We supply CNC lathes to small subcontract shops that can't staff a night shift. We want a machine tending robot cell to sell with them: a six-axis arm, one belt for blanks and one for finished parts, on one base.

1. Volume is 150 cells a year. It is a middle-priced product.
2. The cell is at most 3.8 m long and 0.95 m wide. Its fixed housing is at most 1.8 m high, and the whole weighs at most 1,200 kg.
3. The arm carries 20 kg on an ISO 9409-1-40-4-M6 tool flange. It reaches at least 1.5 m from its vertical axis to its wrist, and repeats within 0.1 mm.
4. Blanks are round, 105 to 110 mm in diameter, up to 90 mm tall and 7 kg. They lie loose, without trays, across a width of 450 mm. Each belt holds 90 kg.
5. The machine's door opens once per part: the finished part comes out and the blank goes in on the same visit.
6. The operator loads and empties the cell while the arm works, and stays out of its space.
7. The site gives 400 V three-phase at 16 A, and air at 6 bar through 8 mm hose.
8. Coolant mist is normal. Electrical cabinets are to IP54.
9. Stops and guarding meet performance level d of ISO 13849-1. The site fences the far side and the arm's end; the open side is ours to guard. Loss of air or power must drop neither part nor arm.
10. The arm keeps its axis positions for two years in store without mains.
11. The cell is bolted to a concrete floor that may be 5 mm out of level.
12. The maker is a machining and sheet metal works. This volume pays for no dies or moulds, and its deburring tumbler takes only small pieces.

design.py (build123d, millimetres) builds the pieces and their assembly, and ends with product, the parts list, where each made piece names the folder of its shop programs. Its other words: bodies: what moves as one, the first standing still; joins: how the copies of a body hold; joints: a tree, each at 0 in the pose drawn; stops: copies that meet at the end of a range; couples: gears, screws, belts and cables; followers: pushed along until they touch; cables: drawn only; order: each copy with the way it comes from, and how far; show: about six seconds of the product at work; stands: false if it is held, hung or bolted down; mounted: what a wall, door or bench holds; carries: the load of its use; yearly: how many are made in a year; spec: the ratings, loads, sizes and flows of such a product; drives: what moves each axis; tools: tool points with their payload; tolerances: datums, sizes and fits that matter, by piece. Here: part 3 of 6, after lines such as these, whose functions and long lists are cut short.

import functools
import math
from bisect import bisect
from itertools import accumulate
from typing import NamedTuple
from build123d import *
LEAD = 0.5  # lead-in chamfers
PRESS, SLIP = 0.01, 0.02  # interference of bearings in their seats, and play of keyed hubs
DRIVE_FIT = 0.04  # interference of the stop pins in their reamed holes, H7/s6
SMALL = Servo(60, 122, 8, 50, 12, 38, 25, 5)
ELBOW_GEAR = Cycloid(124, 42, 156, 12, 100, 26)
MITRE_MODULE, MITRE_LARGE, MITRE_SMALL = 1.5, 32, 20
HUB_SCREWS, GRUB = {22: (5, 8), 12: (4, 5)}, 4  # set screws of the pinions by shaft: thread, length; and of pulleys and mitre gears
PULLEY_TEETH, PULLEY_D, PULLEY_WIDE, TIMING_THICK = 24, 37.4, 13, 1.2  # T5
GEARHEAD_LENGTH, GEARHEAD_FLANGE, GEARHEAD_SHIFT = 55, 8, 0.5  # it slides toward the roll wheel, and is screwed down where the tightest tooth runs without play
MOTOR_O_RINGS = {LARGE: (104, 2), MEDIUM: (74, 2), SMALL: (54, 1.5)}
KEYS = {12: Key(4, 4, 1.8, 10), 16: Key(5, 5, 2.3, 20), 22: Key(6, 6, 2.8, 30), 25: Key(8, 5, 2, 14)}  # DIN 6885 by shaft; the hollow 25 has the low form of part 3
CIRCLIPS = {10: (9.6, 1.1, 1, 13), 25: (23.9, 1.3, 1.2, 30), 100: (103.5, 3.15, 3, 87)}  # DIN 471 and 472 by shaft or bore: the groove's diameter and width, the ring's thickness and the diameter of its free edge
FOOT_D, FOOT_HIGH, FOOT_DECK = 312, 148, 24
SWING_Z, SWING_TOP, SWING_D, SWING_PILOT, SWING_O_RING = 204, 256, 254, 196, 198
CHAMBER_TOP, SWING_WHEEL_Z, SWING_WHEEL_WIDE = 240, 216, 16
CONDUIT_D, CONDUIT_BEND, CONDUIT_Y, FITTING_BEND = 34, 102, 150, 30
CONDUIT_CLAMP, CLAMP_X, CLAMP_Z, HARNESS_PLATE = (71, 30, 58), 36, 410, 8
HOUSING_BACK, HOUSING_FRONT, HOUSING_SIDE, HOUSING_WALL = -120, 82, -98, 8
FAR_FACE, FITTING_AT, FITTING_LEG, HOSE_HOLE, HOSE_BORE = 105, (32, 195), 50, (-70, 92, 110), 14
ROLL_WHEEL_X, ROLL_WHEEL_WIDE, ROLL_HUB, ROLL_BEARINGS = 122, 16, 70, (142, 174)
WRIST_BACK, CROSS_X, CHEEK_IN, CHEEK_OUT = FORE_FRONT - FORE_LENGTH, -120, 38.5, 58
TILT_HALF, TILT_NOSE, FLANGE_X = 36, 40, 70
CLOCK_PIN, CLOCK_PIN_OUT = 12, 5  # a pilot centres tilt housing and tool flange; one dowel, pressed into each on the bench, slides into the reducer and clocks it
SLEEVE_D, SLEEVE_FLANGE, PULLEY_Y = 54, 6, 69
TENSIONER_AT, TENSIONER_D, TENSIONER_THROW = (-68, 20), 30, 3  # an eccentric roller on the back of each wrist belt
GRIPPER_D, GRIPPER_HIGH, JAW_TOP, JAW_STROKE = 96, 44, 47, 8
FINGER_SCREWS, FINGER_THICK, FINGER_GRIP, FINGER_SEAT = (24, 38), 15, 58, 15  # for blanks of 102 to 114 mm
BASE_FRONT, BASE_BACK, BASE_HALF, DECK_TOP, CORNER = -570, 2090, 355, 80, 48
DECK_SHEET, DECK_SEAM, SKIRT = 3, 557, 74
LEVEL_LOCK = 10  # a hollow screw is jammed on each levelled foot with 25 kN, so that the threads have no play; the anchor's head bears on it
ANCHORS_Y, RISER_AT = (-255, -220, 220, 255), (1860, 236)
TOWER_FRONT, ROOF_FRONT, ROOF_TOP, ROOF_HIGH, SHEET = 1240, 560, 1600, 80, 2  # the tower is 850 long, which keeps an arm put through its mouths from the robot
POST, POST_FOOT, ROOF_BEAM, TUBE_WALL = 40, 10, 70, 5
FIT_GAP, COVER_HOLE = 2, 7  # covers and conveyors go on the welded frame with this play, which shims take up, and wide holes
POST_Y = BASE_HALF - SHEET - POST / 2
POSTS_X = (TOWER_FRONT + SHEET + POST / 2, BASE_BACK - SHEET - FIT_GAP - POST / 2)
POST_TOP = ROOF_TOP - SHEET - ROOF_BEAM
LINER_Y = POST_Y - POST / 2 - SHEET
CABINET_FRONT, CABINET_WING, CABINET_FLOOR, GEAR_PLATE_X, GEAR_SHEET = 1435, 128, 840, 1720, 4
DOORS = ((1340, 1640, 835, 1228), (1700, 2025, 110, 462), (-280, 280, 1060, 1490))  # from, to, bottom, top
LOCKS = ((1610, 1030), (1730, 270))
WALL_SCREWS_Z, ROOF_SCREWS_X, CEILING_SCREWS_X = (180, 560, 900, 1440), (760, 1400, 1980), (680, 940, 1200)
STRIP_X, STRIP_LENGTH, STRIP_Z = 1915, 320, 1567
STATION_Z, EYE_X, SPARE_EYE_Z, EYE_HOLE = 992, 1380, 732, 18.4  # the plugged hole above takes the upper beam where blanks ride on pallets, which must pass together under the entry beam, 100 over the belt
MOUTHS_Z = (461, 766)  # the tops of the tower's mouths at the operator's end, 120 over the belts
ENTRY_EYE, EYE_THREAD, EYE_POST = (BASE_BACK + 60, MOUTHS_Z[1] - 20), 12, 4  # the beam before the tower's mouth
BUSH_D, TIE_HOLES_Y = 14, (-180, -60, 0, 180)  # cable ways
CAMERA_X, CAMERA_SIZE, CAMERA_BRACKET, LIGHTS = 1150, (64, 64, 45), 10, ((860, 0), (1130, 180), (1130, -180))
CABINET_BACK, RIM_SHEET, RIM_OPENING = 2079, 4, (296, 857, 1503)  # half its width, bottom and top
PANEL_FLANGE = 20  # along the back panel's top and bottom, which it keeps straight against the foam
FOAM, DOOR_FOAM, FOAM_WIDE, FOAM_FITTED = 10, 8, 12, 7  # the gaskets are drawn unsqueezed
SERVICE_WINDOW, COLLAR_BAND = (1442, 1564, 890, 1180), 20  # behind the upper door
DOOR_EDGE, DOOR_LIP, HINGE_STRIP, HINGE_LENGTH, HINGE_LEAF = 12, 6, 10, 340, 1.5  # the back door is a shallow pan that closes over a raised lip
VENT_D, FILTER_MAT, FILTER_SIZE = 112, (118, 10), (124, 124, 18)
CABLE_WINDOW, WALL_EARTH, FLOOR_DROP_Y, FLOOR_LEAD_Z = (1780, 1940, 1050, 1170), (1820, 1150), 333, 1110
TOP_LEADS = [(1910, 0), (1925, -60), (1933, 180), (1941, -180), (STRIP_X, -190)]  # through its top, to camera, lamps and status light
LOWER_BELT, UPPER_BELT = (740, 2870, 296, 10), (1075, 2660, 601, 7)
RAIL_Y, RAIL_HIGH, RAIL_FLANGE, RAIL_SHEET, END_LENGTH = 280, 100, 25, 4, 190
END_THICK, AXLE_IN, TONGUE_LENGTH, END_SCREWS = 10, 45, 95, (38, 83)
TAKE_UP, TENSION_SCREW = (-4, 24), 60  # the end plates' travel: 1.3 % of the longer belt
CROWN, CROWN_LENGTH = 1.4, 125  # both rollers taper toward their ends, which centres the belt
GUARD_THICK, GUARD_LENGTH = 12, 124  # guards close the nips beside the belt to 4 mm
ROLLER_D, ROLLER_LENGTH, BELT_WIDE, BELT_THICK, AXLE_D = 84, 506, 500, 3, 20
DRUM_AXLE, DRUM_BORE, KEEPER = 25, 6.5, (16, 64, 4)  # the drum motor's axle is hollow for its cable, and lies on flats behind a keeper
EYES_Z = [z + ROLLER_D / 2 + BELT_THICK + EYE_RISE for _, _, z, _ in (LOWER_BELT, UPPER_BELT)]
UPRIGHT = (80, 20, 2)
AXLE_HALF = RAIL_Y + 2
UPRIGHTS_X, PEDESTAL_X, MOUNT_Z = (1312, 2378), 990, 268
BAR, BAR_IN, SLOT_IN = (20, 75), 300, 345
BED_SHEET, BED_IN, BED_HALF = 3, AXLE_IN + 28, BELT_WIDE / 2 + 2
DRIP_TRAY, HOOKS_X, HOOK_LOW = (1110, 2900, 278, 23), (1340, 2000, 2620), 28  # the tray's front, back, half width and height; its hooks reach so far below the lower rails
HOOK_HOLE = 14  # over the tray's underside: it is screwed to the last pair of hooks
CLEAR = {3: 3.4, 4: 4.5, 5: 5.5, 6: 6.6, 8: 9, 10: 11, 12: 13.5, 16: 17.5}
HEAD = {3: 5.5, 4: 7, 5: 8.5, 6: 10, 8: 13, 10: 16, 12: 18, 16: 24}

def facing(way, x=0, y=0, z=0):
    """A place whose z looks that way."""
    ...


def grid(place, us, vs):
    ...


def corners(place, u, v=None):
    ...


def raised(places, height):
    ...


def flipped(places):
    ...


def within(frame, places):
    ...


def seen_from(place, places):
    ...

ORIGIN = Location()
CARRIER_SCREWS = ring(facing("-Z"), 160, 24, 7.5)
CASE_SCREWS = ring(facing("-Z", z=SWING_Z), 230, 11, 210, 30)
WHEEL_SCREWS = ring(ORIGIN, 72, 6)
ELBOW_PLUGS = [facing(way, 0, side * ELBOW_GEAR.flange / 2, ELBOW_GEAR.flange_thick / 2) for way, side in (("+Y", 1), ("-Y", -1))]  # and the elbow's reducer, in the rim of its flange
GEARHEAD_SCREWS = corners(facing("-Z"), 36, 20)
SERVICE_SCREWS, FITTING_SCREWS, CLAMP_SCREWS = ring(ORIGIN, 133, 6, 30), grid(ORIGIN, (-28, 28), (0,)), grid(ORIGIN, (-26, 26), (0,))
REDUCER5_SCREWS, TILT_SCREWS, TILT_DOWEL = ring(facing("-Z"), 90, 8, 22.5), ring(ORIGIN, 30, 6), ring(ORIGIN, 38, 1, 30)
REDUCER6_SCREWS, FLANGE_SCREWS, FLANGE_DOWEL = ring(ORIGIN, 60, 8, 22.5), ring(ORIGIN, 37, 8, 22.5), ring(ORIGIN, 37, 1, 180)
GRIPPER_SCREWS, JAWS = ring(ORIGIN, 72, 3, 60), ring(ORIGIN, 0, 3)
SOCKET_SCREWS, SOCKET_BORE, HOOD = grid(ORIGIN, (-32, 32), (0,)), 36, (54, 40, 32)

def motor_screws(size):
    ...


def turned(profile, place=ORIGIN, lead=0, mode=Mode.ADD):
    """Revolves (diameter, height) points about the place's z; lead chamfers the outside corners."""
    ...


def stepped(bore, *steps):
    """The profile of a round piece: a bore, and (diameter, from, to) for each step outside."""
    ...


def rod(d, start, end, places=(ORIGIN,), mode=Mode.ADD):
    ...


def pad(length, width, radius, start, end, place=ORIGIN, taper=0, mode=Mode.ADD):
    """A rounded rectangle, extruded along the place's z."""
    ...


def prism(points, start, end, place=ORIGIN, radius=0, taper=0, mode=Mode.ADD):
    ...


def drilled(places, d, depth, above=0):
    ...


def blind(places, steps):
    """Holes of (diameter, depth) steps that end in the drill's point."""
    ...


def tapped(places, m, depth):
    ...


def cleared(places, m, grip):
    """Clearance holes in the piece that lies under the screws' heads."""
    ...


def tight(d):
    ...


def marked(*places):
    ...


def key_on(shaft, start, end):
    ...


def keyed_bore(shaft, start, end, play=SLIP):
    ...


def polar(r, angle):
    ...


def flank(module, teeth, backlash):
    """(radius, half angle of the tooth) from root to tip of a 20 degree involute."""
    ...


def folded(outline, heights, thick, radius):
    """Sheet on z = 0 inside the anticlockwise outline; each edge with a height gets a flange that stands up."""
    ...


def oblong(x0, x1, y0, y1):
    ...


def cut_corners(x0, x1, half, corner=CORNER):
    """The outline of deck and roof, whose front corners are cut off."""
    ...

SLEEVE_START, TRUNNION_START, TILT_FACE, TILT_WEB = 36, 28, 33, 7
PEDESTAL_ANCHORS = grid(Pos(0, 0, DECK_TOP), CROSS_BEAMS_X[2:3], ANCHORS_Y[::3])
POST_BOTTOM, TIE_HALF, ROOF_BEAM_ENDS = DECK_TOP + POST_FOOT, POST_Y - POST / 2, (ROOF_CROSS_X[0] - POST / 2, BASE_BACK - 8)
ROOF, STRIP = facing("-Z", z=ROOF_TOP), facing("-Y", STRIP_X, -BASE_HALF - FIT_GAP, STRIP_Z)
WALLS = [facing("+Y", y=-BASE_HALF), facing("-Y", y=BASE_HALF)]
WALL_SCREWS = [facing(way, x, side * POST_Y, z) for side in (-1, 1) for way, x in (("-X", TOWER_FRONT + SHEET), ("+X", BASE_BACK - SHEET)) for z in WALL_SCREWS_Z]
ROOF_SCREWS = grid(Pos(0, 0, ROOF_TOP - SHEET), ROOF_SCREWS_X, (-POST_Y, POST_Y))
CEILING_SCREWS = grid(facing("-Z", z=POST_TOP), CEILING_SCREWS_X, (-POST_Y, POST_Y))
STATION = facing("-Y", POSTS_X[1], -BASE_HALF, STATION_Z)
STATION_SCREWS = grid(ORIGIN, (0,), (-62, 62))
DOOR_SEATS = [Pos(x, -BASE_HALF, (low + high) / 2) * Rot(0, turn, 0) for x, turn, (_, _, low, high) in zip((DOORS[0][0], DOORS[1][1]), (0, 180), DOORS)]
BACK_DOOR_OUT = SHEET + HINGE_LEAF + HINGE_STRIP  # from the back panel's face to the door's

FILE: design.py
DOOR_SEATS.append(Pos(BASE_BACK + SHEET + BACK_DOOR_OUT, DOORS[2][1], sum(DOORS[2][2:]) / 2) * Rot(0, 0, 90) * Rot(0, 180, 0))
BACK_DOOR, BACK_DOOR_WIDE, BACK_DOOR_HALF = DOOR_SEATS[2] * facing("+Y"), DOORS[2][1] - DOORS[2][0], (DOORS[2][3] - DOORS[2][2]) / 2
BACK_DOOR_INSIDE = BACK_DOOR.position.X - SHEET
LOCK_SEATS = [facing("+Y", x, -BASE_HALF, z) * Rot(0, 0, turn) for (x, z), turn in zip(LOCKS, (0, 180))] + [BACK_DOOR * Pos(BACK_DOOR_WIDE - 42, 0)]
CEILING = Pos(0, 0, POST_TOP - SHEET)
CAMERA, LAMPS = facing("-Z", CAMERA_X, 0, POST_TOP + 3 + CAMERA_SIZE[2]), [facing("-Z", x, y, POST_TOP) for x, y in LIGHTS]
CAMERA_SCREWS, LAMP_SCREWS = corners(facing("-Z"), 22), grid(ORIGIN, (0,), (-92, 92))
GEAR_PLATE, BACK_PANEL = facing("+X", GEAR_PLATE_X), facing("+X", BASE_BACK)
CONTROLLER, CONTROLLER_SIZE = Pos(1790, 0, CABINET_FLOOR + SHEET), (443, 449, 191)
CONTROLLER_SCREWS = corners(facing("-Z"), 190)
MAIN_SWITCH, SWITCH_SCREWS = BACK_PANEL * Pos(260, 1000, SHEET), grid(facing("-Z"), (-24, 24), (0,))
PENDANT, PENDANT_SIZE = facing("+Y", 1880, BASE_HALF + 1, 1200) * Rot(0, 0, 180), (260, 180, 24)  # in a holder on the far wall
PANEL_SOCKETS = grid(BACK_PANEL * Pos(0, 900, SHEET), (-60, 10, 80), (0,))  # for the teach pendant, the fence and the machine
INLET, AIR_INLET = BACK_PANEL * Pos(260, 900, SHEET), BACK_PANEL * Pos(200, 900, SHEET)
VENT_Y, VENTS_Z = -170, (920, 1390)
FAN, FAN_SIZE, FAN_SCREWS = facing("-X", BASE_BACK, VENT_Y, VENTS_Z[0]), (120, 120, 25), corners(facing("-Z"), 52.5)
OUTLET = facing("-X", BACK_DOOR_INSIDE, VENT_Y, VENTS_Z[1])
FILTERS = raised(flipped([FAN, OUTLET]), SHEET)
LINERS, CABINET_TOP, RIM = [facing("-Y", y=-LINER_Y), facing("-Y", y=LINER_Y + SHEET)], Pos(0, 0, POST_TOP - SHEET), facing("+X", CABINET_BACK)
COLLAR_DEEP = BASE_HALF - LINER_Y - 2 * SHEET - FOAM_FITTED
COLLAR = LINERS[0] * Pos(sum(SERVICE_WINDOW[:2]) / 2, sum(SERVICE_WINDOW[2:]) / 2, SHEET + COLLAR_DEEP) * Rot(180, 0, 0)
# Earth studs, welded on the inside, with a collar that stays bare: gear plate (one with the frame), back panel, roof, near wall, far wall and back door
EARTH_POINTS = [GEAR_PLATE * Pos(120, 1130, GEAR_SHEET), facing("-X", BASE_BACK, 150, 1000), facing("-Z", 2010, 140, ROOF_TOP - SHEET), *(wall * Pos(WALL_EARTH[0], side * WALL_EARTH[1], SHEET) for wall, side in zip(WALLS, (-1, 1))),
                facing("-X", BACK_DOOR_INSIDE, 200, 1340)]
EARTH_COLLAR, LUG_REACH = 2, 11
EARTH_LUGS = raised(EARTH_POINTS, EARTH_COLLAR)
TOP_HOLES = [Pos(*at) for at in TOP_LEADS] + [Pos(EARTH_POINTS[2].position.X + LUG_REACH, EARTH_POINTS[2].position.Y)]
# Switchgear on the gear plate: across (for each copy), height, width, length, depth
DEVICES = {"Power supply": ((-230,), 1400, 80, 124, 125), "Safety relay": ((-150,), 1400, 45, 100, 115), "Contactor": ((-95, -45), 1400, 45, 86, 90), "Inverter": ((20, 120), 1390, 72, 144, 130),
           "Vision computer": ((230,), 1390, 50, 150, 120), "Valve block": ((-170,), 1190, 120, 80, 60), "Terminal block": ((100,), 1190, 160, 50, 45)}
DEVICE_SEATS = {name: [GEAR_PLATE * Pos(y, z, GEAR_SHEET) for y in ys] for name, (ys, z, *_) in DEVICES.items()}
DEVICE_SCREWS = [screw for name, seats in DEVICE_SEATS.items() for seat in seats for screw in grid(seat, (0,), (-DEVICES[name][3] / 2 - 8, DEVICES[name][3] / 2 + 8))]


def box_tube(width, height, wall, start, end, place=ORIGIN):
    pad(width, height, 2 * wall, start, end, place)
    pad(width - 2 * wall, height - 2 * wall, wall, start, end, place, mode=Mode.SUBTRACT)


def make_post():
    with BuildPart() as post:
        box_tube(POST, POST, TUBE_WALL, POST_BOTTOM, POST_TOP)
        drilled(grid(facing("+X", POST / 2), (0,), WALL_SCREWS_Z), 5, POST)
        outside = facing("+Y", y=POST / 2)
        drilled([outside * Pos(0, -MOUNT_Z)], HEAD[10] + 2, 2 * TUBE_WALL)
        drilled([outside * Pos(0, -MOUNT_Z)], CLEAR[10], POST)
        drilled(within(outside * Pos(0, -STATION_Z), STATION_SCREWS), 4, 2 * TUBE_WALL)
        drilled([outside * Pos(0, -STATION_Z)], BUSH_D, POST)
    return post.part


def make_post_foot():
    with BuildPart() as foot:
        pad(POST, 150, 5, 0, POST_FOOT, Pos(0, POST / 2 - 75))
        cleared(grid(ORIGIN, (0,), [y - POST_Y for y in ANCHORS_Y[2:]]), 10, POST_FOOT)
    return foot.part


def make_roof_beam():
    with BuildPart() as beam:
        box_tube(POST, ROOF_BEAM, TUBE_WALL, *ROOF_BEAM_ENDS, facing("+X"))
        drilled(grid(Pos(0, 0, ROOF_BEAM / 2), ROOF_SCREWS_X, (0,)) + grid(facing("-Z", z=-ROOF_BEAM / 2), CEILING_SCREWS_X, (0,)), 5, 2 * TUBE_WALL)
        drilled([facing("+Y", STRIP_X, POST / 2, STRIP_Z - POST_TOP - ROOF_BEAM / 2)], BUSH_D, POST)
    return beam.part


def make_roof_tie():
    with BuildPart() as beam:
        box_tube(POST, ROOF_BEAM, TUBE_WALL, -TIE_HALF, TIE_HALF, facing("+Y"))
        drilled(grid(facing("+X", POST / 2), TIE_HOLES_Y, (0,)), BUSH_D, POST)
    return beam.part


def make_liner(near):
    with BuildPart() as liner:
        prism(oblong(TOWER_FRONT + 3, BASE_BACK - 3 - FIT_GAP, POST_BOTTOM + 1, POST_TOP), 0, SHEET)
        for window in [CABLE_WINDOW, (1730, 2000, 120, 430), (1780, 1900, 560, 640)] + [SERVICE_WINDOW] * near:
            prism(oblong(*window), 0, SHEET, radius=15, mode=Mode.SUBTRACT)
        cleared(grid(ORIGIN, POSTS_X, (MOUNT_Z,)), 10, SHEET)
        drilled(grid(ORIGIN, (EYE_X,), [*EYES_Z, SPARE_EYE_Z]), EYE_HOLE, 0, SHEET)
        if near:
            drilled([Pos(POSTS_X[1], STATION_Z)], BUSH_D, 0, SHEET)
    return liner.part


def make_near_liner():
    return make_liner(True)


def make_far_liner():
    return make_liner(False)


def round_service_window(by):
    x0, x1, z0, z1 = SERVICE_WINDOW
    return oblong((x0 - x1) / 2 - by, (x1 - x0) / 2 + by, (z0 - z1) / 2 - by, (z1 - z0) / 2 + by)


def round_back_doorway(by):
    """The opening behind the back door, as the door sees it, grown by so much."""
    return oblong(38 - by, BACK_DOOR_WIDE - 24 + by, 24 - BACK_DOOR_HALF - by, BACK_DOOR_HALF - 24 + by)


def round_rim_opening(by):
    half, low, high = RIM_OPENING
    return oblong(-half - by, half + by, low - by, high + by)


def band(outline, inner, outer, thick):
    """A flat frame between two growths of an outline."""
    prism(outline(outer), 0, thick, radius=outer + 3)
    prism(outline(inner), 0, thick, radius=inner + 3, mode=Mode.SUBTRACT)


def make_service_collar():
    with BuildPart() as collar:  # bridges the hollow wall, from the liner to the upper door's gasket
        folded(round_service_window(COLLAR_BAND), (COLLAR_DEEP,) * 4, RIM_SHEET, RIM_SHEET)
        prism(round_service_window(0), 0, RIM_SHEET, radius=3, mode=Mode.SUBTRACT)
    return collar.part


def make_door_lip():
    with BuildPart() as lip:
        band(round_back_doorway, 0, FOAM_WIDE + 4, DOOR_LIP)
    return lip.part


def make_hinge_strip():
    with BuildPart() as strip:
        pad(20, HINGE_LENGTH, 2, 0, HINGE_STRIP)
    return strip.part


def doorway(k, place):
    """The opening for a door, in the sheet that lies at this place."""
    x0, x1, z0, z1 = DOORS[k]
    prism(oblong(-3.5, x1 - x0 + 2, (z0 - z1) / 2 - 2, (z1 - z0) / 2 + 2), -1, 3, place.inverse() * DOOR_SEATS[k] * facing("+Y"), 3, mode=Mode.SUBTRACT)


def make_wall(near):
    place = WALLS[not near]
    low, high = sorted(z * (-1 if near else 1) for z in (DECK_TOP + 1, ROOF_TOP - ROOF_HIGH - 1))
    with BuildPart() as wall:
        folded(oblong(TOWER_FRONT, BASE_BACK, low, high), (0, POST + 4, 0, POST + 4), SHEET, 4)
        drilled(seen_from(place, [p for p in WALL_SCREWS if (p.position.Y < 0) == near]), COVER_HOLE, 0, SHEET)
        if near:
            doorway(0, place)
            doorway(1, place)
            drilled(seen_from(place, within(STATION, STATION_SCREWS)), CLEAR[4], 3, 1)
            drilled(seen_from(place, [STATION, facing("-Y", POSTS_X[1], -BASE_HALF, MOUNT_Z)]), 14, 3, 1)
    return wall.part


def make_near_wall():
    return make_wall(True)


def make_far_wall():
    return make_wall(False)


def make_door(k):
    x0, x1, z0, z1 = DOORS[k]
    with BuildPart() as door:
        prism(oblong(3.5, x1 - x0, (z0 - z1) / 2, (z1 - z0) / 2), 0, SHEET, radius=2)
        drilled(seen_from(DOOR_SEATS[k] * facing("+Y"), [LOCK_SEATS[k]]), 24.4, 0, SHEET)
    return door.part


def make_upper_door():
    return make_door(0)


def make_lower_door():
    return make_door(1)


def make_back_door():
    with BuildPart() as door:
        folded(oblong(3.5, BACK_DOOR_WIDE, -BACK_DOOR_HALF, BACK_DOOR_HALF), (DOOR_EDGE, DOOR_EDGE, DOOR_EDGE, 0), SHEET, 4)
        drilled(seen_from(BACK_DOOR, LOCK_SEATS[2:]), 24.4, 0, SHEET)
        drilled(seen_from(BACK_DOOR, [OUTLET]), VENT_D, SHEET)  # the cooling air goes out here
        drilled(seen_from(BACK_DOOR, within(OUTLET, FAN_SCREWS)), 5.4, 0, SHEET)  # clinch nuts M4
    return door.part


HOLDER_DEEP = PENDANT_SIZE[2] + 2 * SHEET + 1
PENDANT_HOLDER = facing("-Y", PENDANT.position.X, BASE_HALF + HOLDER_DEEP, PENDANT.position.Z - PENDANT_SIZE[1] / 2 - SHEET) * Rot(0, 0, 180)


def make_pendant_holder():
    with BuildPart() as holder:
        folded(oblong(-PENDANT_SIZE[0] / 2 - 4, PENDANT_SIZE[0] / 2 + 4, -100, 0), (0, HOLDER_DEEP, HOLDER_DEEP, HOLDER_DEEP), SHEET, 4)
    return holder.part


def make_camera_bracket():
    with BuildPart() as bracket:  # welded to the roof frame, so that the camera doesn't ride on the ceiling
        prism(oblong(-32, POSTS_X[0] - POST / 2 - CAMERA_X, -32, 32), 0, CAMERA_BRACKET)
        cleared(flipped(CAMERA_SCREWS), 4, CAMERA_BRACKET)
    return bracket.part


def make_door_stop():
    with BuildPart() as stop:
        pad(30, 60, 2, 0, SHEET)
    return stop.part


def make_roof():
    with BuildPart() as roof:
        folded(cut_corners(ROOF_FRONT, BASE_BACK + FIT_GAP, BASE_HALF + FIT_GAP), (ROOF_HIGH,) * 6, SHEET, 4)
        drilled(seen_from(ROOF, ROOF_SCREWS), COVER_HOLE, 0, SHEET)
        drilled(seen_from(ROOF, [STRIP]), 9, 3, 1)
    return roof.part


def make_ceiling():
    outline = cut_corners(ROOF_FRONT + 4, TOWER_FRONT - 1, BASE_HALF - 4, CORNER - 2)
    tongue = [(TOWER_FRONT - 1, 6 - LINER_Y), (CABINET_FRONT - 4, 6 - LINER_Y), (CABINET_FRONT - 4, LINER_Y - 6), (TOWER_FRONT - 1, LINER_Y - 6)]
    with BuildPart() as ceiling:
        prism(outline[:2] + tongue + outline[2:], 0, SHEET)
        drilled(seen_from(CEILING, CEILING_SCREWS), COVER_HOLE, 0, SHEET)
        cleared(seen_from(CEILING, [lamp * screw for lamp in LAMPS for screw in LAMP_SCREWS]), 4, SHEET)
        drilled([Pos(CAMERA_X, 0)], 38, 0, SHEET)
        for lamp in seen_from(CEILING, LAMPS):
            pad(170, 166, 8, 0, SHEET, lamp, mode=Mode.SUBTRACT)
    return ceiling.part


def make_cabinet_front():
    with BuildPart() as panel:
        folded(oblong(-LINER_Y, LINER_Y, -POST_TOP, -CABINET_FLOOR), (0, CABINET_WING, 0, CABINET_WING), SHEET, 4)
    return panel.part


def make_cabinet_floor():
    with BuildPart() as panel:
        folded(oblong(CABINET_FRONT, CABINET_BACK, -LINER_Y, LINER_Y), (30, 0, 30, 0), SHEET, 4)
        cleared(seen_from(Pos(0, 0, CABINET_FLOOR), within(CONTROLLER, CONTROLLER_SCREWS)), 6, SHEET)
    return panel.part


def make_cabinet_top():
    with BuildPart() as panel:
        prism(oblong(CABINET_FRONT, CABINET_BACK, -LINER_Y, LINER_Y), 0, SHEET)
        drilled(TOP_HOLES, BUSH_D, 0, SHEET)
    return panel.part


def make_cabinet_rim():
    with BuildPart() as rim:  # the back panel's gasket closes on it
        prism(oblong(-LINER_Y, LINER_Y, CABINET_FLOOR, POST_TOP), 0, RIM_SHEET)
        prism(round_rim_opening(0), 0, RIM_SHEET, radius=3, mode=Mode.SUBTRACT)
    return rim.part


def make_gear_plate():
    with BuildPart() as plate:
        folded(oblong(-LINER_Y, LINER_Y, 1110, 1500), (0, 30, 0, 30), GEAR_SHEET, GEAR_SHEET)
        drilled(seen_from(GEAR_PLATE, DEVICE_SCREWS), 4, GEAR_SHEET)
    return plate.part


def make_mouth_apron():
    with BuildPart() as apron:  # hangs from the back panel's lower flange, over the upper belt
        prism(oblong(8 - BASE_HALF, BASE_HALF - 8, MOUTHS_Z[1], CABINET_FLOOR), 0, SHEET)
    return apron.part


def make_mouth_guard():
    half, ear, low, high, top = BASE_HALF - 8, LINER_Y + 2, MOUTHS_Z[0], UPPER_BELT[2] - RAIL_HIGH / 2 - 2, WALL_SCREWS_Z[1] + 15
    with BuildPart() as guard:  # between the conveyors, over the lower belt
        prism([(-half, low), (half, low), (half, top), (ear, top), (ear, high), (-ear, high), (-ear, top), (-half, top)], 0, SHEET)
        drilled(grid(ORIGIN, (-POST_Y, POST_Y), WALL_SCREWS_Z[1:2]), COVER_HOLE, 0, SHEET)
    return guard.part


def make_gap_guard():
    with BuildPart() as guard:  # under the lower conveyor and its drip tray
        prism(oblong(8 - BASE_HALF, BASE_HALF - 8, DECK_TOP + 1, LOWER_BELT[2] - RAIL_HIGH / 2 - HOOK_LOW), 0, SHEET)
        drilled(grid(ORIGIN, (-POST_Y, POST_Y), WALL_SCREWS_Z[:1]), COVER_HOLE, 0, SHEET)
    return guard.part


def make_back_panel():
    with BuildPart() as panel:
        folded(oblong(8 - BASE_HALF, BASE_HALF - 8, CABINET_FLOOR, ROOF_TOP - ROOF_HIGH - 1), (PANEL_FLANGE, 0, PANEL_FLANGE, 0), SHEET, SHEET)
        drilled(grid(ORIGIN, (-POST_Y, POST_Y), WALL_SCREWS_Z[2:]), COVER_HOLE, 0, SHEET)
        prism(round_back_doorway(0), BACK_DOOR_OUT, BACK_DOOR_OUT + SHEET, BACK_PANEL.inverse() * BACK_DOOR, 3, mode=Mode.SUBTRACT)
        cleared(seen_from(BACK_PANEL, within(MAIN_SWITCH, SWITCH_SCREWS) + within(FAN, FAN_SCREWS)), 4, SHEET)
        drilled(seen_from(BACK_PANEL, [MAIN_SWITCH, INLET, *PANEL_SOCKETS]), 25.4, SHEET)
        drilled(seen_from(BACK_PANEL, [AIR_INLET]), 14.4, SHEET)
        drilled(seen_from(BACK_PANEL, [FAN]), VENT_D, SHEET)  # the cooling air comes in here
    return panel.part


# ---------------------------------------------------------------- conveyors
CONVEYORS = (LOWER_BELT, UPPER_BELT)
WEB_Y = RAIL_Y - RAIL_SHEET
END_Y = WEB_Y - END_THICK / 2
BED_SCREW_Y, TENSION_Y = 266, 269
GUARD_Y, GUARD_SCREWS = WEB_Y - END_THICK - GUARD_THICK, grid(ORIGIN, (-80,), (-22, 22))
KEEPER_X = (DRUM_AXLE + KEEPER[0]) / 2
KEEPER_SCREWS = grid(ORIGIN, (KEEPER_X,), (-22, 22))
UPRIGHT_ENDS = LOWER_BELT[2] + RAIL_HIGH / 2, UPPER_BELT[2] - RAIL_HIGH / 2
PEDESTAL = facing("+X", PEDESTAL_X)


def slots_x(belt):
    front, back, _, count = belt
    return [front + SLOT_IN + k * (back - front - 2 * SLOT_IN) / (count - 1) for k in range(count)]


def bars_x(belt):
    slots, k = slots_x(belt), belt[3] // 4
    return [belt[0] + BAR_IN, (slots[k] + slots[k + 1]) / 2, (slots[-k - 1] + slots[-k - 2]) / 2, belt[1] - BAR_IN]


def end_screws_x(belt, out=0):
    return [x for k in END_SCREWS for x in (belt[0] + END_LENGTH + k - out, belt[1] - END_LENGTH - k + out)]


def rail_seats(belt):
    return [facing("+Y", 0, -RAIL_Y, belt[2]), facing("-Y", 0, RAIL_Y, belt[2])]


def roller_seats(belt):
    """Idler, then drum motor; x looks toward the conveyor's tip, z along the axle."""
    return [facing("+Y", belt[0] + AXLE_IN, 0, belt[2]) * Rot(0, 0, 180), facing("+Y", belt[1] - AXLE_IN, 0, belt[2])]


def make_rail(belt):
    with BuildPart() as rail:
        folded(oblong(belt[0] + END_LENGTH, belt[1] - END_LENGTH, -RAIL_HIGH / 2, RAIL_HIGH / 2), (RAIL_FLANGE, 0, RAIL_FLANGE, 0), RAIL_SHEET, RAIL_SHEET)
        with BuildSketch():
            with Locations(*grid(ORIGIN, slots_x(belt), (0,))):
                SlotOverall(56, 20)
            with Locations(*grid(ORIGIN, end_screws_x(belt, sum(TAKE_UP) / 2), (0,))):
                SlotCenterToCenter(TAKE_UP[1] - TAKE_UP[0], CLEAR[8])
        extrude(amount=RAIL_SHEET, mode=Mode.SUBTRACT)
        cleared(grid(ORIGIN, bars_x(belt), (-20, 20)), 6, RAIL_SHEET)
        if belt is LOWER_BELT:
            drilled(grid(ORIGIN, POSTS_X, (MOUNT_Z - belt[2], belt[2] - MOUNT_Z)), CLEAR[10], 0, RAIL_SHEET)
    return rail.part


def make_lower_rail():
    return make_rail(LOWER_BELT)


def make_upper_rail():
    return make_rail(UPPER_BELT)


def make_upright():
    with BuildPart() as upright:
        box_tube(*UPRIGHT, *UPRIGHT_ENDS)
    return upright.part

def make_end_plate(drum=False):
    rail, nose = AXLE_IN - END_LENGTH, AXLE_IN - RAIL_HIGH / 2
    floor, play = (-DRUM_AXLE / 2, 0.2) if drum else (-AXLE_D / 2, 0.4)
    with BuildPart() as plate:
        with BuildSketch(Plane.XY.offset(-END_THICK / 2)):
            with Locations((nose, 0)):
                Circle(RAIL_HIGH / 2)
                Rectangle(nose - rail - 4, RAIL_HIGH, align=(Align.MAX, Align.CENTER))
                Rectangle(nose - rail + TONGUE_LENGTH, 80, align=(Align.MAX, Align.CENTER))
            with Locations((floor, 0)):
                Rectangle(RAIL_HIGH, AXLE_D + play, align=(Align.MIN, Align.CENTER), mode=Mode.SUBTRACT)
            with Locations((rail + 14, 0)):
                SlotOverall(38, 12, rotation=90, mode=Mode.SUBTRACT)
        extrude(amount=END_THICK)
        drilled(grid(Pos(0, 0, END_THICK / 2), [rail - k for k in END_SCREWS], (0,)), 8, END_THICK)
        drilled(raised(GUARD_SCREWS + KEEPER_SCREWS * drum, END_THICK / 2), 5, END_THICK)
        if not drum:
            tapped([facing("+X", floor)], 6, 12)
    return plate.part


def make_drum_plate():
    return make_end_plate(drum=True)


def make_axle_keeper():
    length, width, thick = KEEPER
    with BuildPart() as keeper:
        pad(length, width, 4, 0, thick, Pos(KEEPER_X, 0))
        cleared(KEEPER_SCREWS, 5, thick)
    return keeper.part


def make_nip_guard():
    nose = AXLE_IN - RAIL_HIGH / 2
    with BuildPart() as guard:
        with BuildSketch(Plane.XY.offset(-GUARD_THICK / 2)):
            with Locations((nose, 0)):
                Circle(RAIL_HIGH / 2)
                Rectangle(nose + GUARD_LENGTH, RAIL_HIGH, align=(Align.MAX, Align.CENTER))
            with Locations((RAIL_HIGH / 2, 0)):
                SlotCenterToCenter(RAIL_HIGH, 27, mode=Mode.SUBTRACT)
        extrude(amount=GUARD_THICK)
        cleared(raised(GUARD_SCREWS, -GUARD_THICK / 2), 5, GUARD_THICK)
    return guard.part


def make_sensor_post():
    low, high = UPPER_BELT[2] + 14 - ENTRY_EYE[1], 16
    with BuildPart() as post:
        prism(oblong(-18, 18, low, high), 0, EYE_POST, radius=5)
        drilled([ORIGIN], EYE_HOLE, 0, EYE_POST)
    return post.part


def make_cross_bar():
    thick, high = BAR
    with BuildPart() as bar:
        pad(thick, high, 0, -WEB_Y, WEB_Y, facing("+Y"))
        tapped(grid(facing("+Y", y=WEB_Y), (0,), (-20, 20)) + grid(facing("-Y", y=-WEB_Y), (0,), (-20, 20)), 6, 14)
        tapped(grid(Pos(0, 0, high / 2), (0,), (-BED_SCREW_Y, BED_SCREW_Y)), 5, 9)
        drilled(grid(facing("+X", thick / 2), (-TENSION_Y, TENSION_Y), (0,)), 6, thick)
    return bar.part


def make_bed(belt):
    with BuildPart() as bed:
        prism(oblong(belt[0] + BED_IN, belt[1] - BED_IN, -BED_HALF, BED_HALF), 0, BED_SHEET, radius=4)
        for x in bars_x(belt):
            pad(BAR[0] - 2, 2 * BED_SCREW_Y + 13, 4, 0, BED_SHEET, Pos(x, 0))
        cleared(grid(ORIGIN, bars_x(belt), (-BED_SCREW_Y, BED_SCREW_Y)), 5, BED_SHEET)
    return bed.part


def make_lower_bed():
    return make_bed(LOWER_BELT)


def make_upper_bed():
    return make_bed(UPPER_BELT)


IDLER_BORE, HUB_LIP, IDLER_BEARING = ROLLER_D - 8, 2, ROLLER_LENGTH / 2 - 14
IDLER_AXLE = ((AXLE_D + PRESS / 2, -AXLE_HALF, -IDLER_BEARING), (25, -IDLER_BEARING, IDLER_BEARING), (AXLE_D + PRESS / 2, IDLER_BEARING, AXLE_HALF))


def crowned(bore, half):
    return [(bore, -half), (ROLLER_D - CROWN, -half), (ROLLER_D, CROWN_LENGTH - half), (ROLLER_D, half - CROWN_LENGTH), (ROLLER_D - CROWN, half), (bore, half)]


def make_idler_tube():
    with BuildPart() as tube:
        turned(crowned(IDLER_BORE, ROLLER_LENGTH / 2 - HUB_LIP), lead=LEAD)
    return tube.part


def make_idler_hub():
    with BuildPart() as hub:  # bearing 6204
        turned([(41, -24), (IDLER_BORE - 0.1, -24), (IDLER_BORE - 0.1, -HUB_LIP), (ROLLER_D - CROWN, -HUB_LIP), (ROLLER_D - CROWN, 0), (tight(47), 0), (tight(47), -14), (41, -14)], lead=LEAD)
    return hub.part


def make_idler_axle():
    with BuildPart() as shaft:
        turned(stepped(0, *IDLER_AXLE), lead=LEAD)
        drilled([facing("+X", AXLE_D, 0, z) for z in (-END_Y, END_Y)], CLEAR[6], 2 * AXLE_D)
    return shaft.part


def make_rail_spacer():
    with BuildPart() as spacer:
        turned(stepped(CLEAR[10], (28, 0, LINER_Y - RAIL_Y - FIT_GAP)))
    return spacer.part


def make_pedestal():
    with BuildPart() as pedestal:
        folded(oblong(-RAIL_Y, RAIL_Y, DECK_TOP, LOWER_BELT[2] - RAIL_HIGH / 2), (100, 110, 40, 110), DECK_SHEET, DECK_SHEET)
        cleared(seen_from(PEDESTAL, PEDESTAL_ANCHORS), 10, DECK_SHEET)
    return pedestal.part


def make_tray_hook():
    with BuildPart() as hook:
        folded(oblong(-20, 20, -HOOK_LOW, 28), (30, 0, 0, 0), DECK_SHEET, DECK_SHEET)
        cleared([Pos(0, DECK_SHEET + HOOK_HOLE - HOOK_LOW)], 4, DECK_SHEET)
    return hook.part


def make_drip_tray():
    front, back, half, high = DRIP_TRAY
    with BuildPart() as tray:
        folded(oblong(front, back, -half, half), (high,) * 4, SHEET, 4)
        drilled([facing("+Y", HOOKS_X[-1], half, HOOK_HOLE)], 5.4, 2 * half)  # clinch nuts M4
    return tray.part


# ---------------------------------------------------------------- bought parts, to their catalogue sizes
@functools.cache
def make_screw(standard, m, length):
    with BuildPart() as screw:
        shank = [(0, -length), (m - 1, -length), (m, 0.5 - length), (m, 0)]
        if standard == "ISO4762":
            top, key = m, 0.8 * m
            turned([*shank, (HEAD[m], 0), (HEAD[m], 0.9 * m), (0.9 * HEAD[m], m), (0, m)])
        elif standard == "ISO7380":
            top, key, head = 0.55 * m, 0.6 * m, {3: 5.7, 4: 7.6, 5: 9.5, 6: 10.5, 8: 14}[m]
            turned([*shank, (head, 0), (head, 0.08 * m), (0.85 * head, 0.3 * m), (0.45 * head, top), (0, top)])
        else:
            top, key = 0, m / 2
            turned([*shank, (0, 0)])
        with BuildSketch(Plane.XY.offset(top)):
            RegularPolygon(key / 2, 6, major_radius=False)
        extrude(amount=-0.4 * m, mode=Mode.SUBTRACT)
    return screw.part


@functools.cache
def make_ring(bore, outside, width, lead=0):
    """Washers, spacers, dowels, studs, seals and the rings of bearings."""
    with BuildPart() as part:
        turned(stepped(bore, (outside, 0, width)), lead=lead)
    return part.part


@functools.cache
def make_nut(m, flats, high):
    with BuildPart() as nut:
        with BuildSketch():
            RegularPolygon(flats / 2, 6, major_radius=False)
            Circle(m / 2, mode=Mode.SUBTRACT)
        extrude(amount=high)
    return nut.part


def make_level_lock():
    with BuildPart() as lock:
        turned(stepped(0, (20, -LEVEL_LOCK, 0)), lead=LEAD)
        with BuildSketch():
            RegularPolygon(6, 6, major_radius=False)
        extrude(amount=-LEVEL_LOCK, mode=Mode.SUBTRACT)
    return lock.part


def make_inner_ring(bore, outside, width):
    return make_ring(bore, bore + 0.32 * (outside - bore), width, 0.3)


def make_outer_ring(bore, outside, width):
    return make_ring(bore + 0.32 * (outside - bore) + 0.4, outside, width, 0.3)


@functools.cache
def make_o_ring(bore, cord):
    with BuildPart() as seal:
        Torus((bore + cord) / 2, cord / 2)
    return seal.part


def o_ring_groove(bore, cord, face=0):
    turned(stepped(bore - 0.1, (bore + 2.6 * cord, face - 0.75 * cord, face)), mode=Mode.SUBTRACT)


@functools.cache
def make_key(shaft):
    with BuildPart() as key:
        with BuildSketch():
            SlotOverall(KEYS[shaft].length, KEYS[shaft].width)
        extrude(amount=KEYS[shaft].height)
    return key.part


def make_circlip(size):
    groove, _, thick, free = CIRCLIPS[size]
    with BuildPart() as circlip:  # without its eyes
        add(make_ring(min(groove, free), max(groove, free), thick))
        pad(size, size / 6, 0, 0, thick, Pos(-size / 2, 0), mode=Mode.SUBTRACT)
    return circlip.part


def circlip_at(size, wall, way):
    return Pos(0, 0, wall - CIRCLIPS[size][2] * (way < 0))


def make_dowel(d, length):
    return make_ring(0, d, length, d / 10)


def make_buffer_pin(d, length):
    return make_ring(0, d + DRIVE_FIT, length, d / 10)


def servo_room(size):
    """The case's width over its cut corners, and its bore."""
    across = min(size.side, 2 * round(size.holes * math.sqrt(2) - HEAD[size.screw] / 2 - 1))
    return across, across - 10


@functools.cache
def make_servo_case(size):
    across, bore = servo_room(size)
    with BuildPart() as case:
        for start, end, less in ((-size.length, 12 - size.length, 2), (12 - size.length, 14 - size.length, 6), (14 - size.length, 30 - size.length, 0), (30 - size.length, 32 - size.length, 4), (32 - size.length, -size.flange, 0)):
            with BuildSketch(Plane.XY.offset(start)):
                Rectangle(size.side - less, size.side - less)
                Rectangle(across - less, across - less, rotation=45, mode=Mode.INTERSECT)
            extrude(amount=end - start)
        pad(size.side, size.side, size.side / 9, -size.flange, 0)
        rod(size.pilot - 0.04, 0, 3)
        rod(14, size.side / 2 - 3, size.side / 2 + 10, [facing("-X", z=22 - size.length)])  # keyed socket for power, brake and resolver
        rod(bore, 4 - size.length, -size.flange, mode=Mode.SUBTRACT)
        rod(size.shaft + 0.1, -size.flange, 3, mode=Mode.SUBTRACT)
        cleared(motor_screws(size), size.screw, size.flange)
        if size in MOTOR_O_RINGS:
            o_ring_groove(*MOTOR_O_RINGS[size])
    return case.part


@functools.cache
def make_servo_stator(size):
    bore, start, end = servo_room(size)[1], -0.66 * size.length, -size.flange - 2
    with BuildPart() as stator:
        turned(stepped(0.58 * bore + 1, (0.88 * bore, start, start + 10), (bore, start + 10, end - 10), (0.88 * bore, end - 10, end)))
    return stator.part


@functools.cache
def make_servo_rotor(size):
    bore, disc = servo_room(size)[1], -0.7 * size.length
    with BuildPart() as rotor:
        turned(stepped(0, (size.shaft, 6 - size.length, disc - 3), (0.8 * bore, disc - 3, disc), (size.shaft, disc, 10 - 0.66 * size.length),
                       (0.58 * bore, 10 - 0.66 * size.length, -size.flange - 12), (size.shaft, -size.flange - 12, size.shaft_length)))
        key_on(size.shaft, 10, size.shaft_length - 2)
    return rotor.part


def make_servo_brake(size):
    return make_ring(size.shaft + 2, servo_room(size)[1], round(0.14 * size.length))


def make_servo_resolver(size):
    return make_ring(size.shaft + 1, servo_room(size)[1] / 2, 10)


def brake_at(size):
    return Pos(0, 0, -0.7 * size.length - 3.3 - round(0.14 * size.length))


def resolver_at(size):
    return Pos(0, 0, 4 - size.length)


REDUCER1_TOP, REDUCER1_INPUT = SWING_Z - FOOT_HIGH, SWING_WHEEL_Z + 3 - FOOT_HIGH


def make_swing_carrier():
    with BuildPart() as carrier:
        turned([(50, -5), (89.96, -5), (89.96, 0), (208, 0), (208, 9), (190, 9), (190, 48), (84.2, 48), (84.2, 20), (58, 20), (58, 100), (50, 100)])
        drilled(CARRIER_SCREWS, 8, 17)
    return carrier.part


def make_swing_case():
    top = REDUCER1_TOP
    with BuildPart() as case:
        turned([(190.2, 10), (212, 10), (212, top - 18), (SWING_D - 4, top - 18), (SWING_D - 4, top), (SWING_PILOT - 0.04, top), (SWING_PILOT - 0.04, top + 6), (84.2, top + 6), (84.2, 49), (190.2, 49)], lead=1)
        cleared(raised(CASE_SCREWS, FOOT_HIGH), 10, 18)
        o_ring_groove(SWING_O_RING, 2, top)
    return case.part


def make_swing_input():
    with BuildPart() as shaft:
        turned(stepped(60, (83.96, 21, REDUCER1_INPUT)))
        drilled(raised(WHEEL_SCREWS, REDUCER1_INPUT), 5, 14)
    return shaft.part


def make_cycloid_case(gear, screws, m, motor):
    with BuildPart() as case:
        turned(stepped(motor.shaft + 14.2, (gear.body - 0.04, -gear.behind, 0), (gear.flange, 0, gear.flange_thick), (gear.body, gear.flange_thick, gear.ahead - 10)), lead=LEAD)
        rod(gear.output + 0.2, -25, gear.ahead, mode=Mode.SUBTRACT)
        cleared(screws, m, gear.flange_thick)
        with BuildPart(mode=Mode.SUBTRACT):
            turned(stepped(gear.body, (gear.body + 5.2, 0, 1.5)))  # for an O-ring
        if gear is ELBOW_GEAR:
            back = facing("-Z", z=-gear.behind)
            drilled([back], motor.pilot, 4)
            drilled(corners(back, motor.holes), motor.screw, 13)
            blind(ELBOW_PLUGS, [(8, 10), (5, (gear.flange - gear.output) / 2 + 1)])
    return case.part


def make_cycloid_output(gear, screws, m, motor):
    with BuildPart() as output:
        rod(gear.output - 0.04, -24, gear.ahead)
        rod(motor.shaft + 14.2, -24, gear.ahead - 12, mode=Mode.SUBTRACT)
        drilled(raised(screws, gear.ahead), m, 2 * m)
    return output.part


def make_cycloid_input(gear, motor, motor_face):
    with BuildPart() as shaft:
        rod(motor.shaft + 14, motor_face + 3.5, gear.ahead - 12.5)
        keyed_bore(motor.shaft, motor_face, motor_face + motor.shaft_length + 1)
    return shaft.part


def make_gearhead_case():
    back = facing("-Z", z=-GEARHEAD_LENGTH)
    with BuildPart() as case:
        pad(SMALL.side, SMALL.side, 6, -GEARHEAD_LENGTH, 0)
        pad(84, SMALL.side, 6, -GEARHEAD_FLANGE, 0)
        turned(stepped(0, (SMALL.pilot - 0.04, 0, 3), (40, 3, 28)))
        turned(stepped(0, (SMALL.pilot, -GEARHEAD_LENGTH, 4 - GEARHEAD_LENGTH), (48, 4 - GEARHEAD_LENGTH, -5), (SMALL.shaft + 0.1, -5, 28)), mode=Mode.SUBTRACT)
        drilled(corners(back, SMALL.holes), 5, 14)
        o_ring_groove(*MOTOR_O_RINGS[SMALL])
        for screw in GEARHEAD_SCREWS:
            pad(CLEAR[5], CLEAR[5] + 2 * GEARHEAD_SHIFT, 2.7, 0, GEARHEAD_FLANGE, screw, mode=Mode.SUBTRACT)
    return case.part


def make_gearhead_sun():
    with BuildPart() as sun:
        rod(24, 3.5 - GEARHEAD_LENGTH, -13.5)
        keyed_bore(SMALL.shaft, -GEARHEAD_LENGTH, SMALL.shaft_length + 1 - GEARHEAD_LENGTH)
    return sun.part


ROLL_PINION_Z = ROLL_WHEEL_X - 2 - HOUSING_FRONT


def make_gearhead_output():
    with BuildPart() as carrier:
        turned([(25, -40), (47, -40), (47, -6), (SMALL.shaft, -6), (SMALL.shaft, ROLL_PINION_Z + 20), (0, ROLL_PINION_Z + 20), (0, -13), (25, -13)])
        key_on(SMALL.shaft, ROLL_PINION_Z + 2, ROLL_PINION_Z + 18)
    return carrier.part


BEND_OUTPUT, TURN_OUTPUT = CHEEK_OUT - TILT_FACE, FLANGE_X - TILT_NOSE


def make_bend_case():
    with BuildPart() as case:
        turned([(12.2, -10), (100, -10), (100, 0), (79.96, 0), (79.96, 19), (56.2, 19), (56.2, -3), (12.2, -3)])
        cleared(REDUCER5_SCREWS, 4, 6)
        drilled(raised(REDUCER5_SCREWS, 10), 7.5, 4)
    return case.part


def make_bend_output():
    with BuildPart() as output:
        turned([(0, 3.5), (54.2, 3.5), (54.2, -2.5), (55.96, -2.5), (55.96, BEND_OUTPUT), (0, BEND_OUTPUT)])  # the flexspline is its cup
        drilled(raised(TILT_SCREWS, BEND_OUTPUT), 5, 11)
        drilled(raised(TILT_DOWEL, BEND_OUTPUT), 5, CLOCK_PIN_OUT + 1)
    return output.part


def make_bend_generator():
    end = CHEEK_OUT - PULLEY_Y - PULLEY_WIDE
    with BuildPart() as generator:
        turned(stepped(0, (12, end, -2.5), (54, -2.5, 2.5)))
        key_on(12, end + 2, end + 11)
    return generator.part


def make_turn_case():
    with BuildPart() as case:
        turned([(12.2, -3), (49.96, -3), (49.96, 0), (70, 0), (70, 28), (46.2, 28), (46.2, 3), (12.2, 3)], lead=LEAD)
        cleared(REDUCER6_SCREWS, 4, 28)
        drilled(raised(REDUCER6_SCREWS, 28), 7.5, 5)
        marked(Pos(0, 30, 28))
    return case.part


def make_turn_output():
    with BuildPart() as output:
        turned([(0, 11), (44.2, 11), (44.2, 4), (46, 4), (46, TURN_OUTPUT), (24.96, TURN_OUTPUT), (24.96, TURN_OUTPUT + 3), (0, TURN_OUTPUT + 3)])
        drilled(raised(FLANGE_SCREWS, TURN_OUTPUT), 4, 9)
        drilled(raised(FLANGE_DOWEL, TURN_OUTPUT), 4, CLOCK_PIN_OUT + 1)
    return output.part


def make_turn_generator():
    with BuildPart() as generator:
        turned(stepped(0, (12, 12 - TILT_NOSE, 3.2), (44, 3.2, 10.8)))
        key_on(12, 14 - TILT_NOSE, 24 - TILT_NOSE)
    return generator.part


def grub(bore, z):
    """The head of a hub's set screw, a quarter turn from its key."""
    return facing("+Y", 0, bore / 2 + GRUB, z)


# Mitre gears: teeth, bore, hub, and the hub's end
SMALL_MITRE, CROSS_MITRE, SHAFT_MITRE = (MITRE_SMALL, 12, 21, 26), (MITRE_LARGE, 12, 30, SLEEVE_START - 1), (MITRE_LARGE, 25, 36, 44)


def mitre_grub(size):
    return grub(size[1], size[3] - GRUB)


@functools.cache
def make_mitre_gear(teeth, bore, hub_d, hub_end):
    """The cone's apex is the origin; the hub ends hub_end above it."""
    pitch, root2 = MITRE_MODULE * teeth / 2, math.sqrt(2)
    toe = 1 - (8 if teeth == MITRE_LARGE else 6) / (pitch * root2)
    side = [(math.tan(math.pi / 4 + math.atan(r / (pitch * root2) - 1)), half * root2) for r, half in flank(MITRE_MODULE, teeth * root2, 0.12)]
    side = [side[0], *side[2:]] if side[1][0] - side[0][0] < 0.01 else side
    star = [polar(r, 2 * math.pi * k / teeth + way * half) for k in range(teeth) for way in (-1, 1) for r, half in side[::-way]]
    tip, back = MITRE_MODULE / root2, 1.6 * MITRE_MODULE / root2
    with BuildPart() as gear:
        turned([(0, toe * (pitch + back)), (2 * toe * (pitch - back), toe * (pitch + back)), (2 * toe * (pitch + 0.95 * tip), toe * (pitch - 0.95 * tip)),
                (2 * (pitch + 0.95 * tip), pitch - 0.95 * tip), (2 * (pitch - back), pitch + back), (0, pitch + back)])
        add(Solid.make_loft([Wire.make_polygon([(p.X * z, p.Y * z, z) for p in star]) for z in (pitch / 2, pitch + 4)], ruled=True), mode=Mode.INTERSECT)
        rod(hub_d, pitch + back, hub_end)
        keyed_bore(bore, 0, hub_end)
        drilled([grub(bore, hub_end - GRUB)], GRUB, GRUB + 1, hub_d / 2)
    return gear.part


@functools.cache
def make_pulley(bore, flanged=True):
    with BuildPart() as pulley:
        with BuildSketch():
            Circle(PULLEY_D / 2)
            with PolarLocations(PULLEY_D / 2, PULLEY_TEETH):
                Rectangle(2.6, 2.4, mode=Mode.SUBTRACT)
        extrude(amount=PULLEY_WIDE)
        if flanged:
            rod(42, 0, 1, [ORIGIN, Pos(0, 0, PULLEY_WIDE - 1)])
        keyed_bore(bore, 0, PULLEY_WIDE)
        drilled([grub(bore, PULLEY_WIDE / 2)], GRUB, GRUB + 1, PULLEY_D / 2)
    return pulley.part


@functools.cache
def make_belt(centres, d, thick, start, end):
    """An endless belt from a wheel at the origin to one along +x."""
    with BuildPart() as belt:
        with BuildSketch(Plane.XY.offset(start)):
            with Locations((centres / 2, 0)):
                SlotCenterToCenter(centres, d + 2 * thick)
                SlotCenterToCenter(centres, d, mode=Mode.SUBTRACT)
        extrude(amount=end - start)
    return belt.part


@functools.cache
def make_wrist_belt():
    """Round a pulley at the origin and one along +x, and under the tension roller."""
    rear, front, roller = Vector(), Vector(-CROSS_X, 0), Vector(TENSIONER_AT) - Vector(CROSS_X, 0)
    reach = (PULLEY_D + TENSIONER_D) / 2 + TIMING_THICK
    u, v = (polar(1, math.atan2(way.Y, way.X) + side * math.acos(reach / way.length)) for way, side in ((roller - rear, 1), (roller - front, -1)))
    with BuildPart() as belt:
        for r, mode in ((PULLEY_D / 2 + TIMING_THICK, Mode.ADD), (PULLEY_D / 2, Mode.SUBTRACT)):
            with BuildSketch(Plane.XY.offset(1.5)):
                with BuildLine():
                    arcs = [ThreePointArc(rear + u * r, (-r, 0), (0, -r)), ThreePointArc(front - (0, r), front + (r, 0), front + v * r),
                            ThreePointArc(roller - v * (reach - r), roller - (0, reach - r), roller - u * (reach - r))]
                    for a, b in zip(arcs, arcs[1:] + arcs[:1]):
                        Line(a @ 1, b @ 0)
                make_face()
            extrude(amount=10, dir=(0, 0, 1), mode=mode)
    return belt.part


TENSIONER_FOOT, TENSIONER_GRIP = PULLEY_Y - CHEEK_OUT, 15


@functools.cache
def make_tensioner_stud():
    with BuildPart() as stud:
        turned(stepped(0, (24, 0, TENSIONER_FOOT), (20, TENSIONER_FOOT, TENSIONER_FOOT + PULLEY_WIDE)))
        cleared([Pos(TENSIONER_THROW, 0)], 6, TENSIONER_GRIP)
        drilled([Pos(TENSIONER_THROW, 0, TENSIONER_GRIP)], 10.5, 0, PULLEY_WIDE)
    return stud.part


@functools.cache
def make_conduit_clamp():
    length, width, high = CONDUIT_CLAMP
    with BuildPart() as clamp:  # both halves in one
        pad(length, width, 3, 0, high)
        rod(CONDUIT_D, -width, width, [facing("+Y", z=high / 2)], Mode.SUBTRACT)
        cleared(CLAMP_SCREWS, 6, high)
    return clamp.part


def make_conduit_fitting():
    bend, rise = FITTING_BEND, CONDUIT_Y - FAR_FACE
    with BuildPart() as fitting:
        pad(70, 48, 12, 0, 5)
        for d, mode in ((CONDUIT_D + 8, Mode.ADD), (CONDUIT_D, Mode.SUBTRACT)):
            rod(d, 0, rise - bend, mode=mode)
            with BuildSketch(Plane.XY.offset(rise - bend)) as bore:
                Circle(d / 2)
            revolve(bore.sketch, Axis((0, bend, rise - bend), (-1, 0, 0)), 90, mode=mode)
            rod(d, bend, FITTING_LEG, [facing("+Y", z=rise)], mode)
        cleared(FITTING_SCREWS, 5, 5)
    return fitting.part


@functools.cache
def make_gripper_body():
    with BuildPart() as gripper:
        turned(stepped(0, (19.96, -4, 0), (GRIPPER_D, 0, GRIPPER_HIGH)), lead=1.5)
        for jaw in JAWS:
            pad(48, 16.2, 0, GRIPPER_HIGH - 12, GRIPPER_HIGH, jaw * Pos(31, 0), mode=Mode.SUBTRACT)
        rod(56, 6, 26, mode=Mode.SUBTRACT)  # the piston's room
        cleared(GRIPPER_SCREWS, 6, GRIPPER_HIGH)
        drilled(raised(GRIPPER_SCREWS, GRIPPER_HIGH), 11, GRIPPER_HIGH - 24)
    return gripper.part


@functools.cache
def make_jaw():
    with BuildPart() as jaw:
        pad(30, 16, 0, GRIPPER_HIGH - 11.9, JAW_TOP, Pos(31, 0))
        drilled(grid(Pos(0, 0, JAW_TOP), FINGER_SCREWS, (0,)), 4, 8)
    return jaw.part


@functools.cache
def make_drum_shell():
    with BuildPart() as shell:
        turned(crowned(DRUM_AXLE + 0.1, ROLLER_LENGTH / 2))
        rod(ROLLER_D - 10, 20 - ROLLER_LENGTH / 2, ROLLER_LENGTH / 2 - 20, mode=Mode.SUBTRACT)
    return shell.part


DRUM_STATOR_END = 150


@functools.cache
def make_drum_core():
    with BuildPart() as core:
        turned(stepped(0, (DRUM_AXLE, -AXLE_HALF, AXLE_HALF)), lead=LEAD)
        turned(stepped(0, (60, -130, -40), (ROLLER_D - 12, -40, DRUM_STATOR_END)))  # planetary gears, motor
        for flat in [Rot(turn, 0, 0) * Pos(0, side * (AXLE_D + DRUM_AXLE) / 2) for turn in (0, 180) for side in (-1, 1)]:
            pad(DRUM_AXLE, DRUM_AXLE, 0, WEB_Y - END_THICK - 0.3, AXLE_HALF, flat, mode=Mode.SUBTRACT)
        rod(DRUM_BORE, DRUM_STATOR_END, AXLE_HALF, mode=Mode.SUBTRACT)
    return core.part


@functools.cache
def make_housed(length, width, depth, radius, screws=(), m=0, start=0):
    """A unit in a plain case, with tapped holes (x, y) in its underside."""
    with BuildPart() as unit:
        pad(length, width, radius, start, start + depth)
        chamfer(unit.edges().group_by(Axis.Z)[-1], min(depth / 5, radius / 2))
        if screws:
            drilled([facing("-Z", x, y, start) for x, y in screws], m, 2.5 * m)
    return unit.part


def spots(places):
    return tuple((round(p.position.X, 3), round(p.position.Y, 3)) for p in places)


def make_device(name):
    *_, width, length, depth = DEVICES[name]
    with BuildPart() as device:
        add(make_housed(width, length, depth, 4))
        pad(20, length + 30, 3, 0, 3)
        pad(width - 12, 14, 0, depth - 10, depth, Pos(0, 14 - length / 2), mode=Mode.SUBTRACT)  # terminals
        cleared(grid(ORIGIN, (0,), (-length / 2 - 8, length / 2 + 8)), 4, 3)
    return device.part


@functools.cache
def make_socket():
    with BuildPart() as socket:
        pad(76, 44, 5, 0, 4)
        pad(46, 32, 3, 4, 14)
        rod(SOCKET_BORE - 2, -10, 0)
        cleared(SOCKET_SCREWS, 4, 4)
        drilled([Pos(0, 0, 14)], 4, 10)
    return socket.part


@functools.cache
def make_plug():
    length, width, depth = HOOD
    with BuildPart() as hood:
        pad(length, width, 5, 0, depth)
        pad(46.2, 32.2, 3, 0, 10.2, mode=Mode.SUBTRACT)
        cleared([ORIGIN], 4, depth)
        drilled([Pos(0, 0, depth)], 7.5, 4)
    return hood.part


def make_camera():
    with BuildPart() as camera:
        add(make_housed(*CAMERA_SIZE, 5, spots(CAMERA_SCREWS), 4))
        drilled([Pos(0, 0, CAMERA_SIZE[2])], 25.4, 6)  # C mount
    return camera.part


def make_keypad():
    with BuildPart() as keypad:
        pad(76, 40, 5, 0, 4)
        rod(13, 4, 12, grid(ORIGIN, (-17, 0, 17), (-9, 9)))
        rod(SOCKET_BORE - 2, -10, 0)
        cleared(SOCKET_SCREWS, 4, 4)
    return keypad.part


@functools.cache
def make_turned(*steps, bore=0):
    """Round bought parts: caps, feet, studs, glands and light sensors."""
    with BuildPart() as part:
        turned(stepped(bore, *steps))
    return part.part


def make_earth_lug():
    with BuildPart() as lug:
        pad(20, 10, 4.9, 0, 1, Pos(5, 0))
        rod(4.4, 1, 11, [Pos(LUG_REACH, 0)])
        cleared([ORIGIN], 5, 1)
    return lug.part
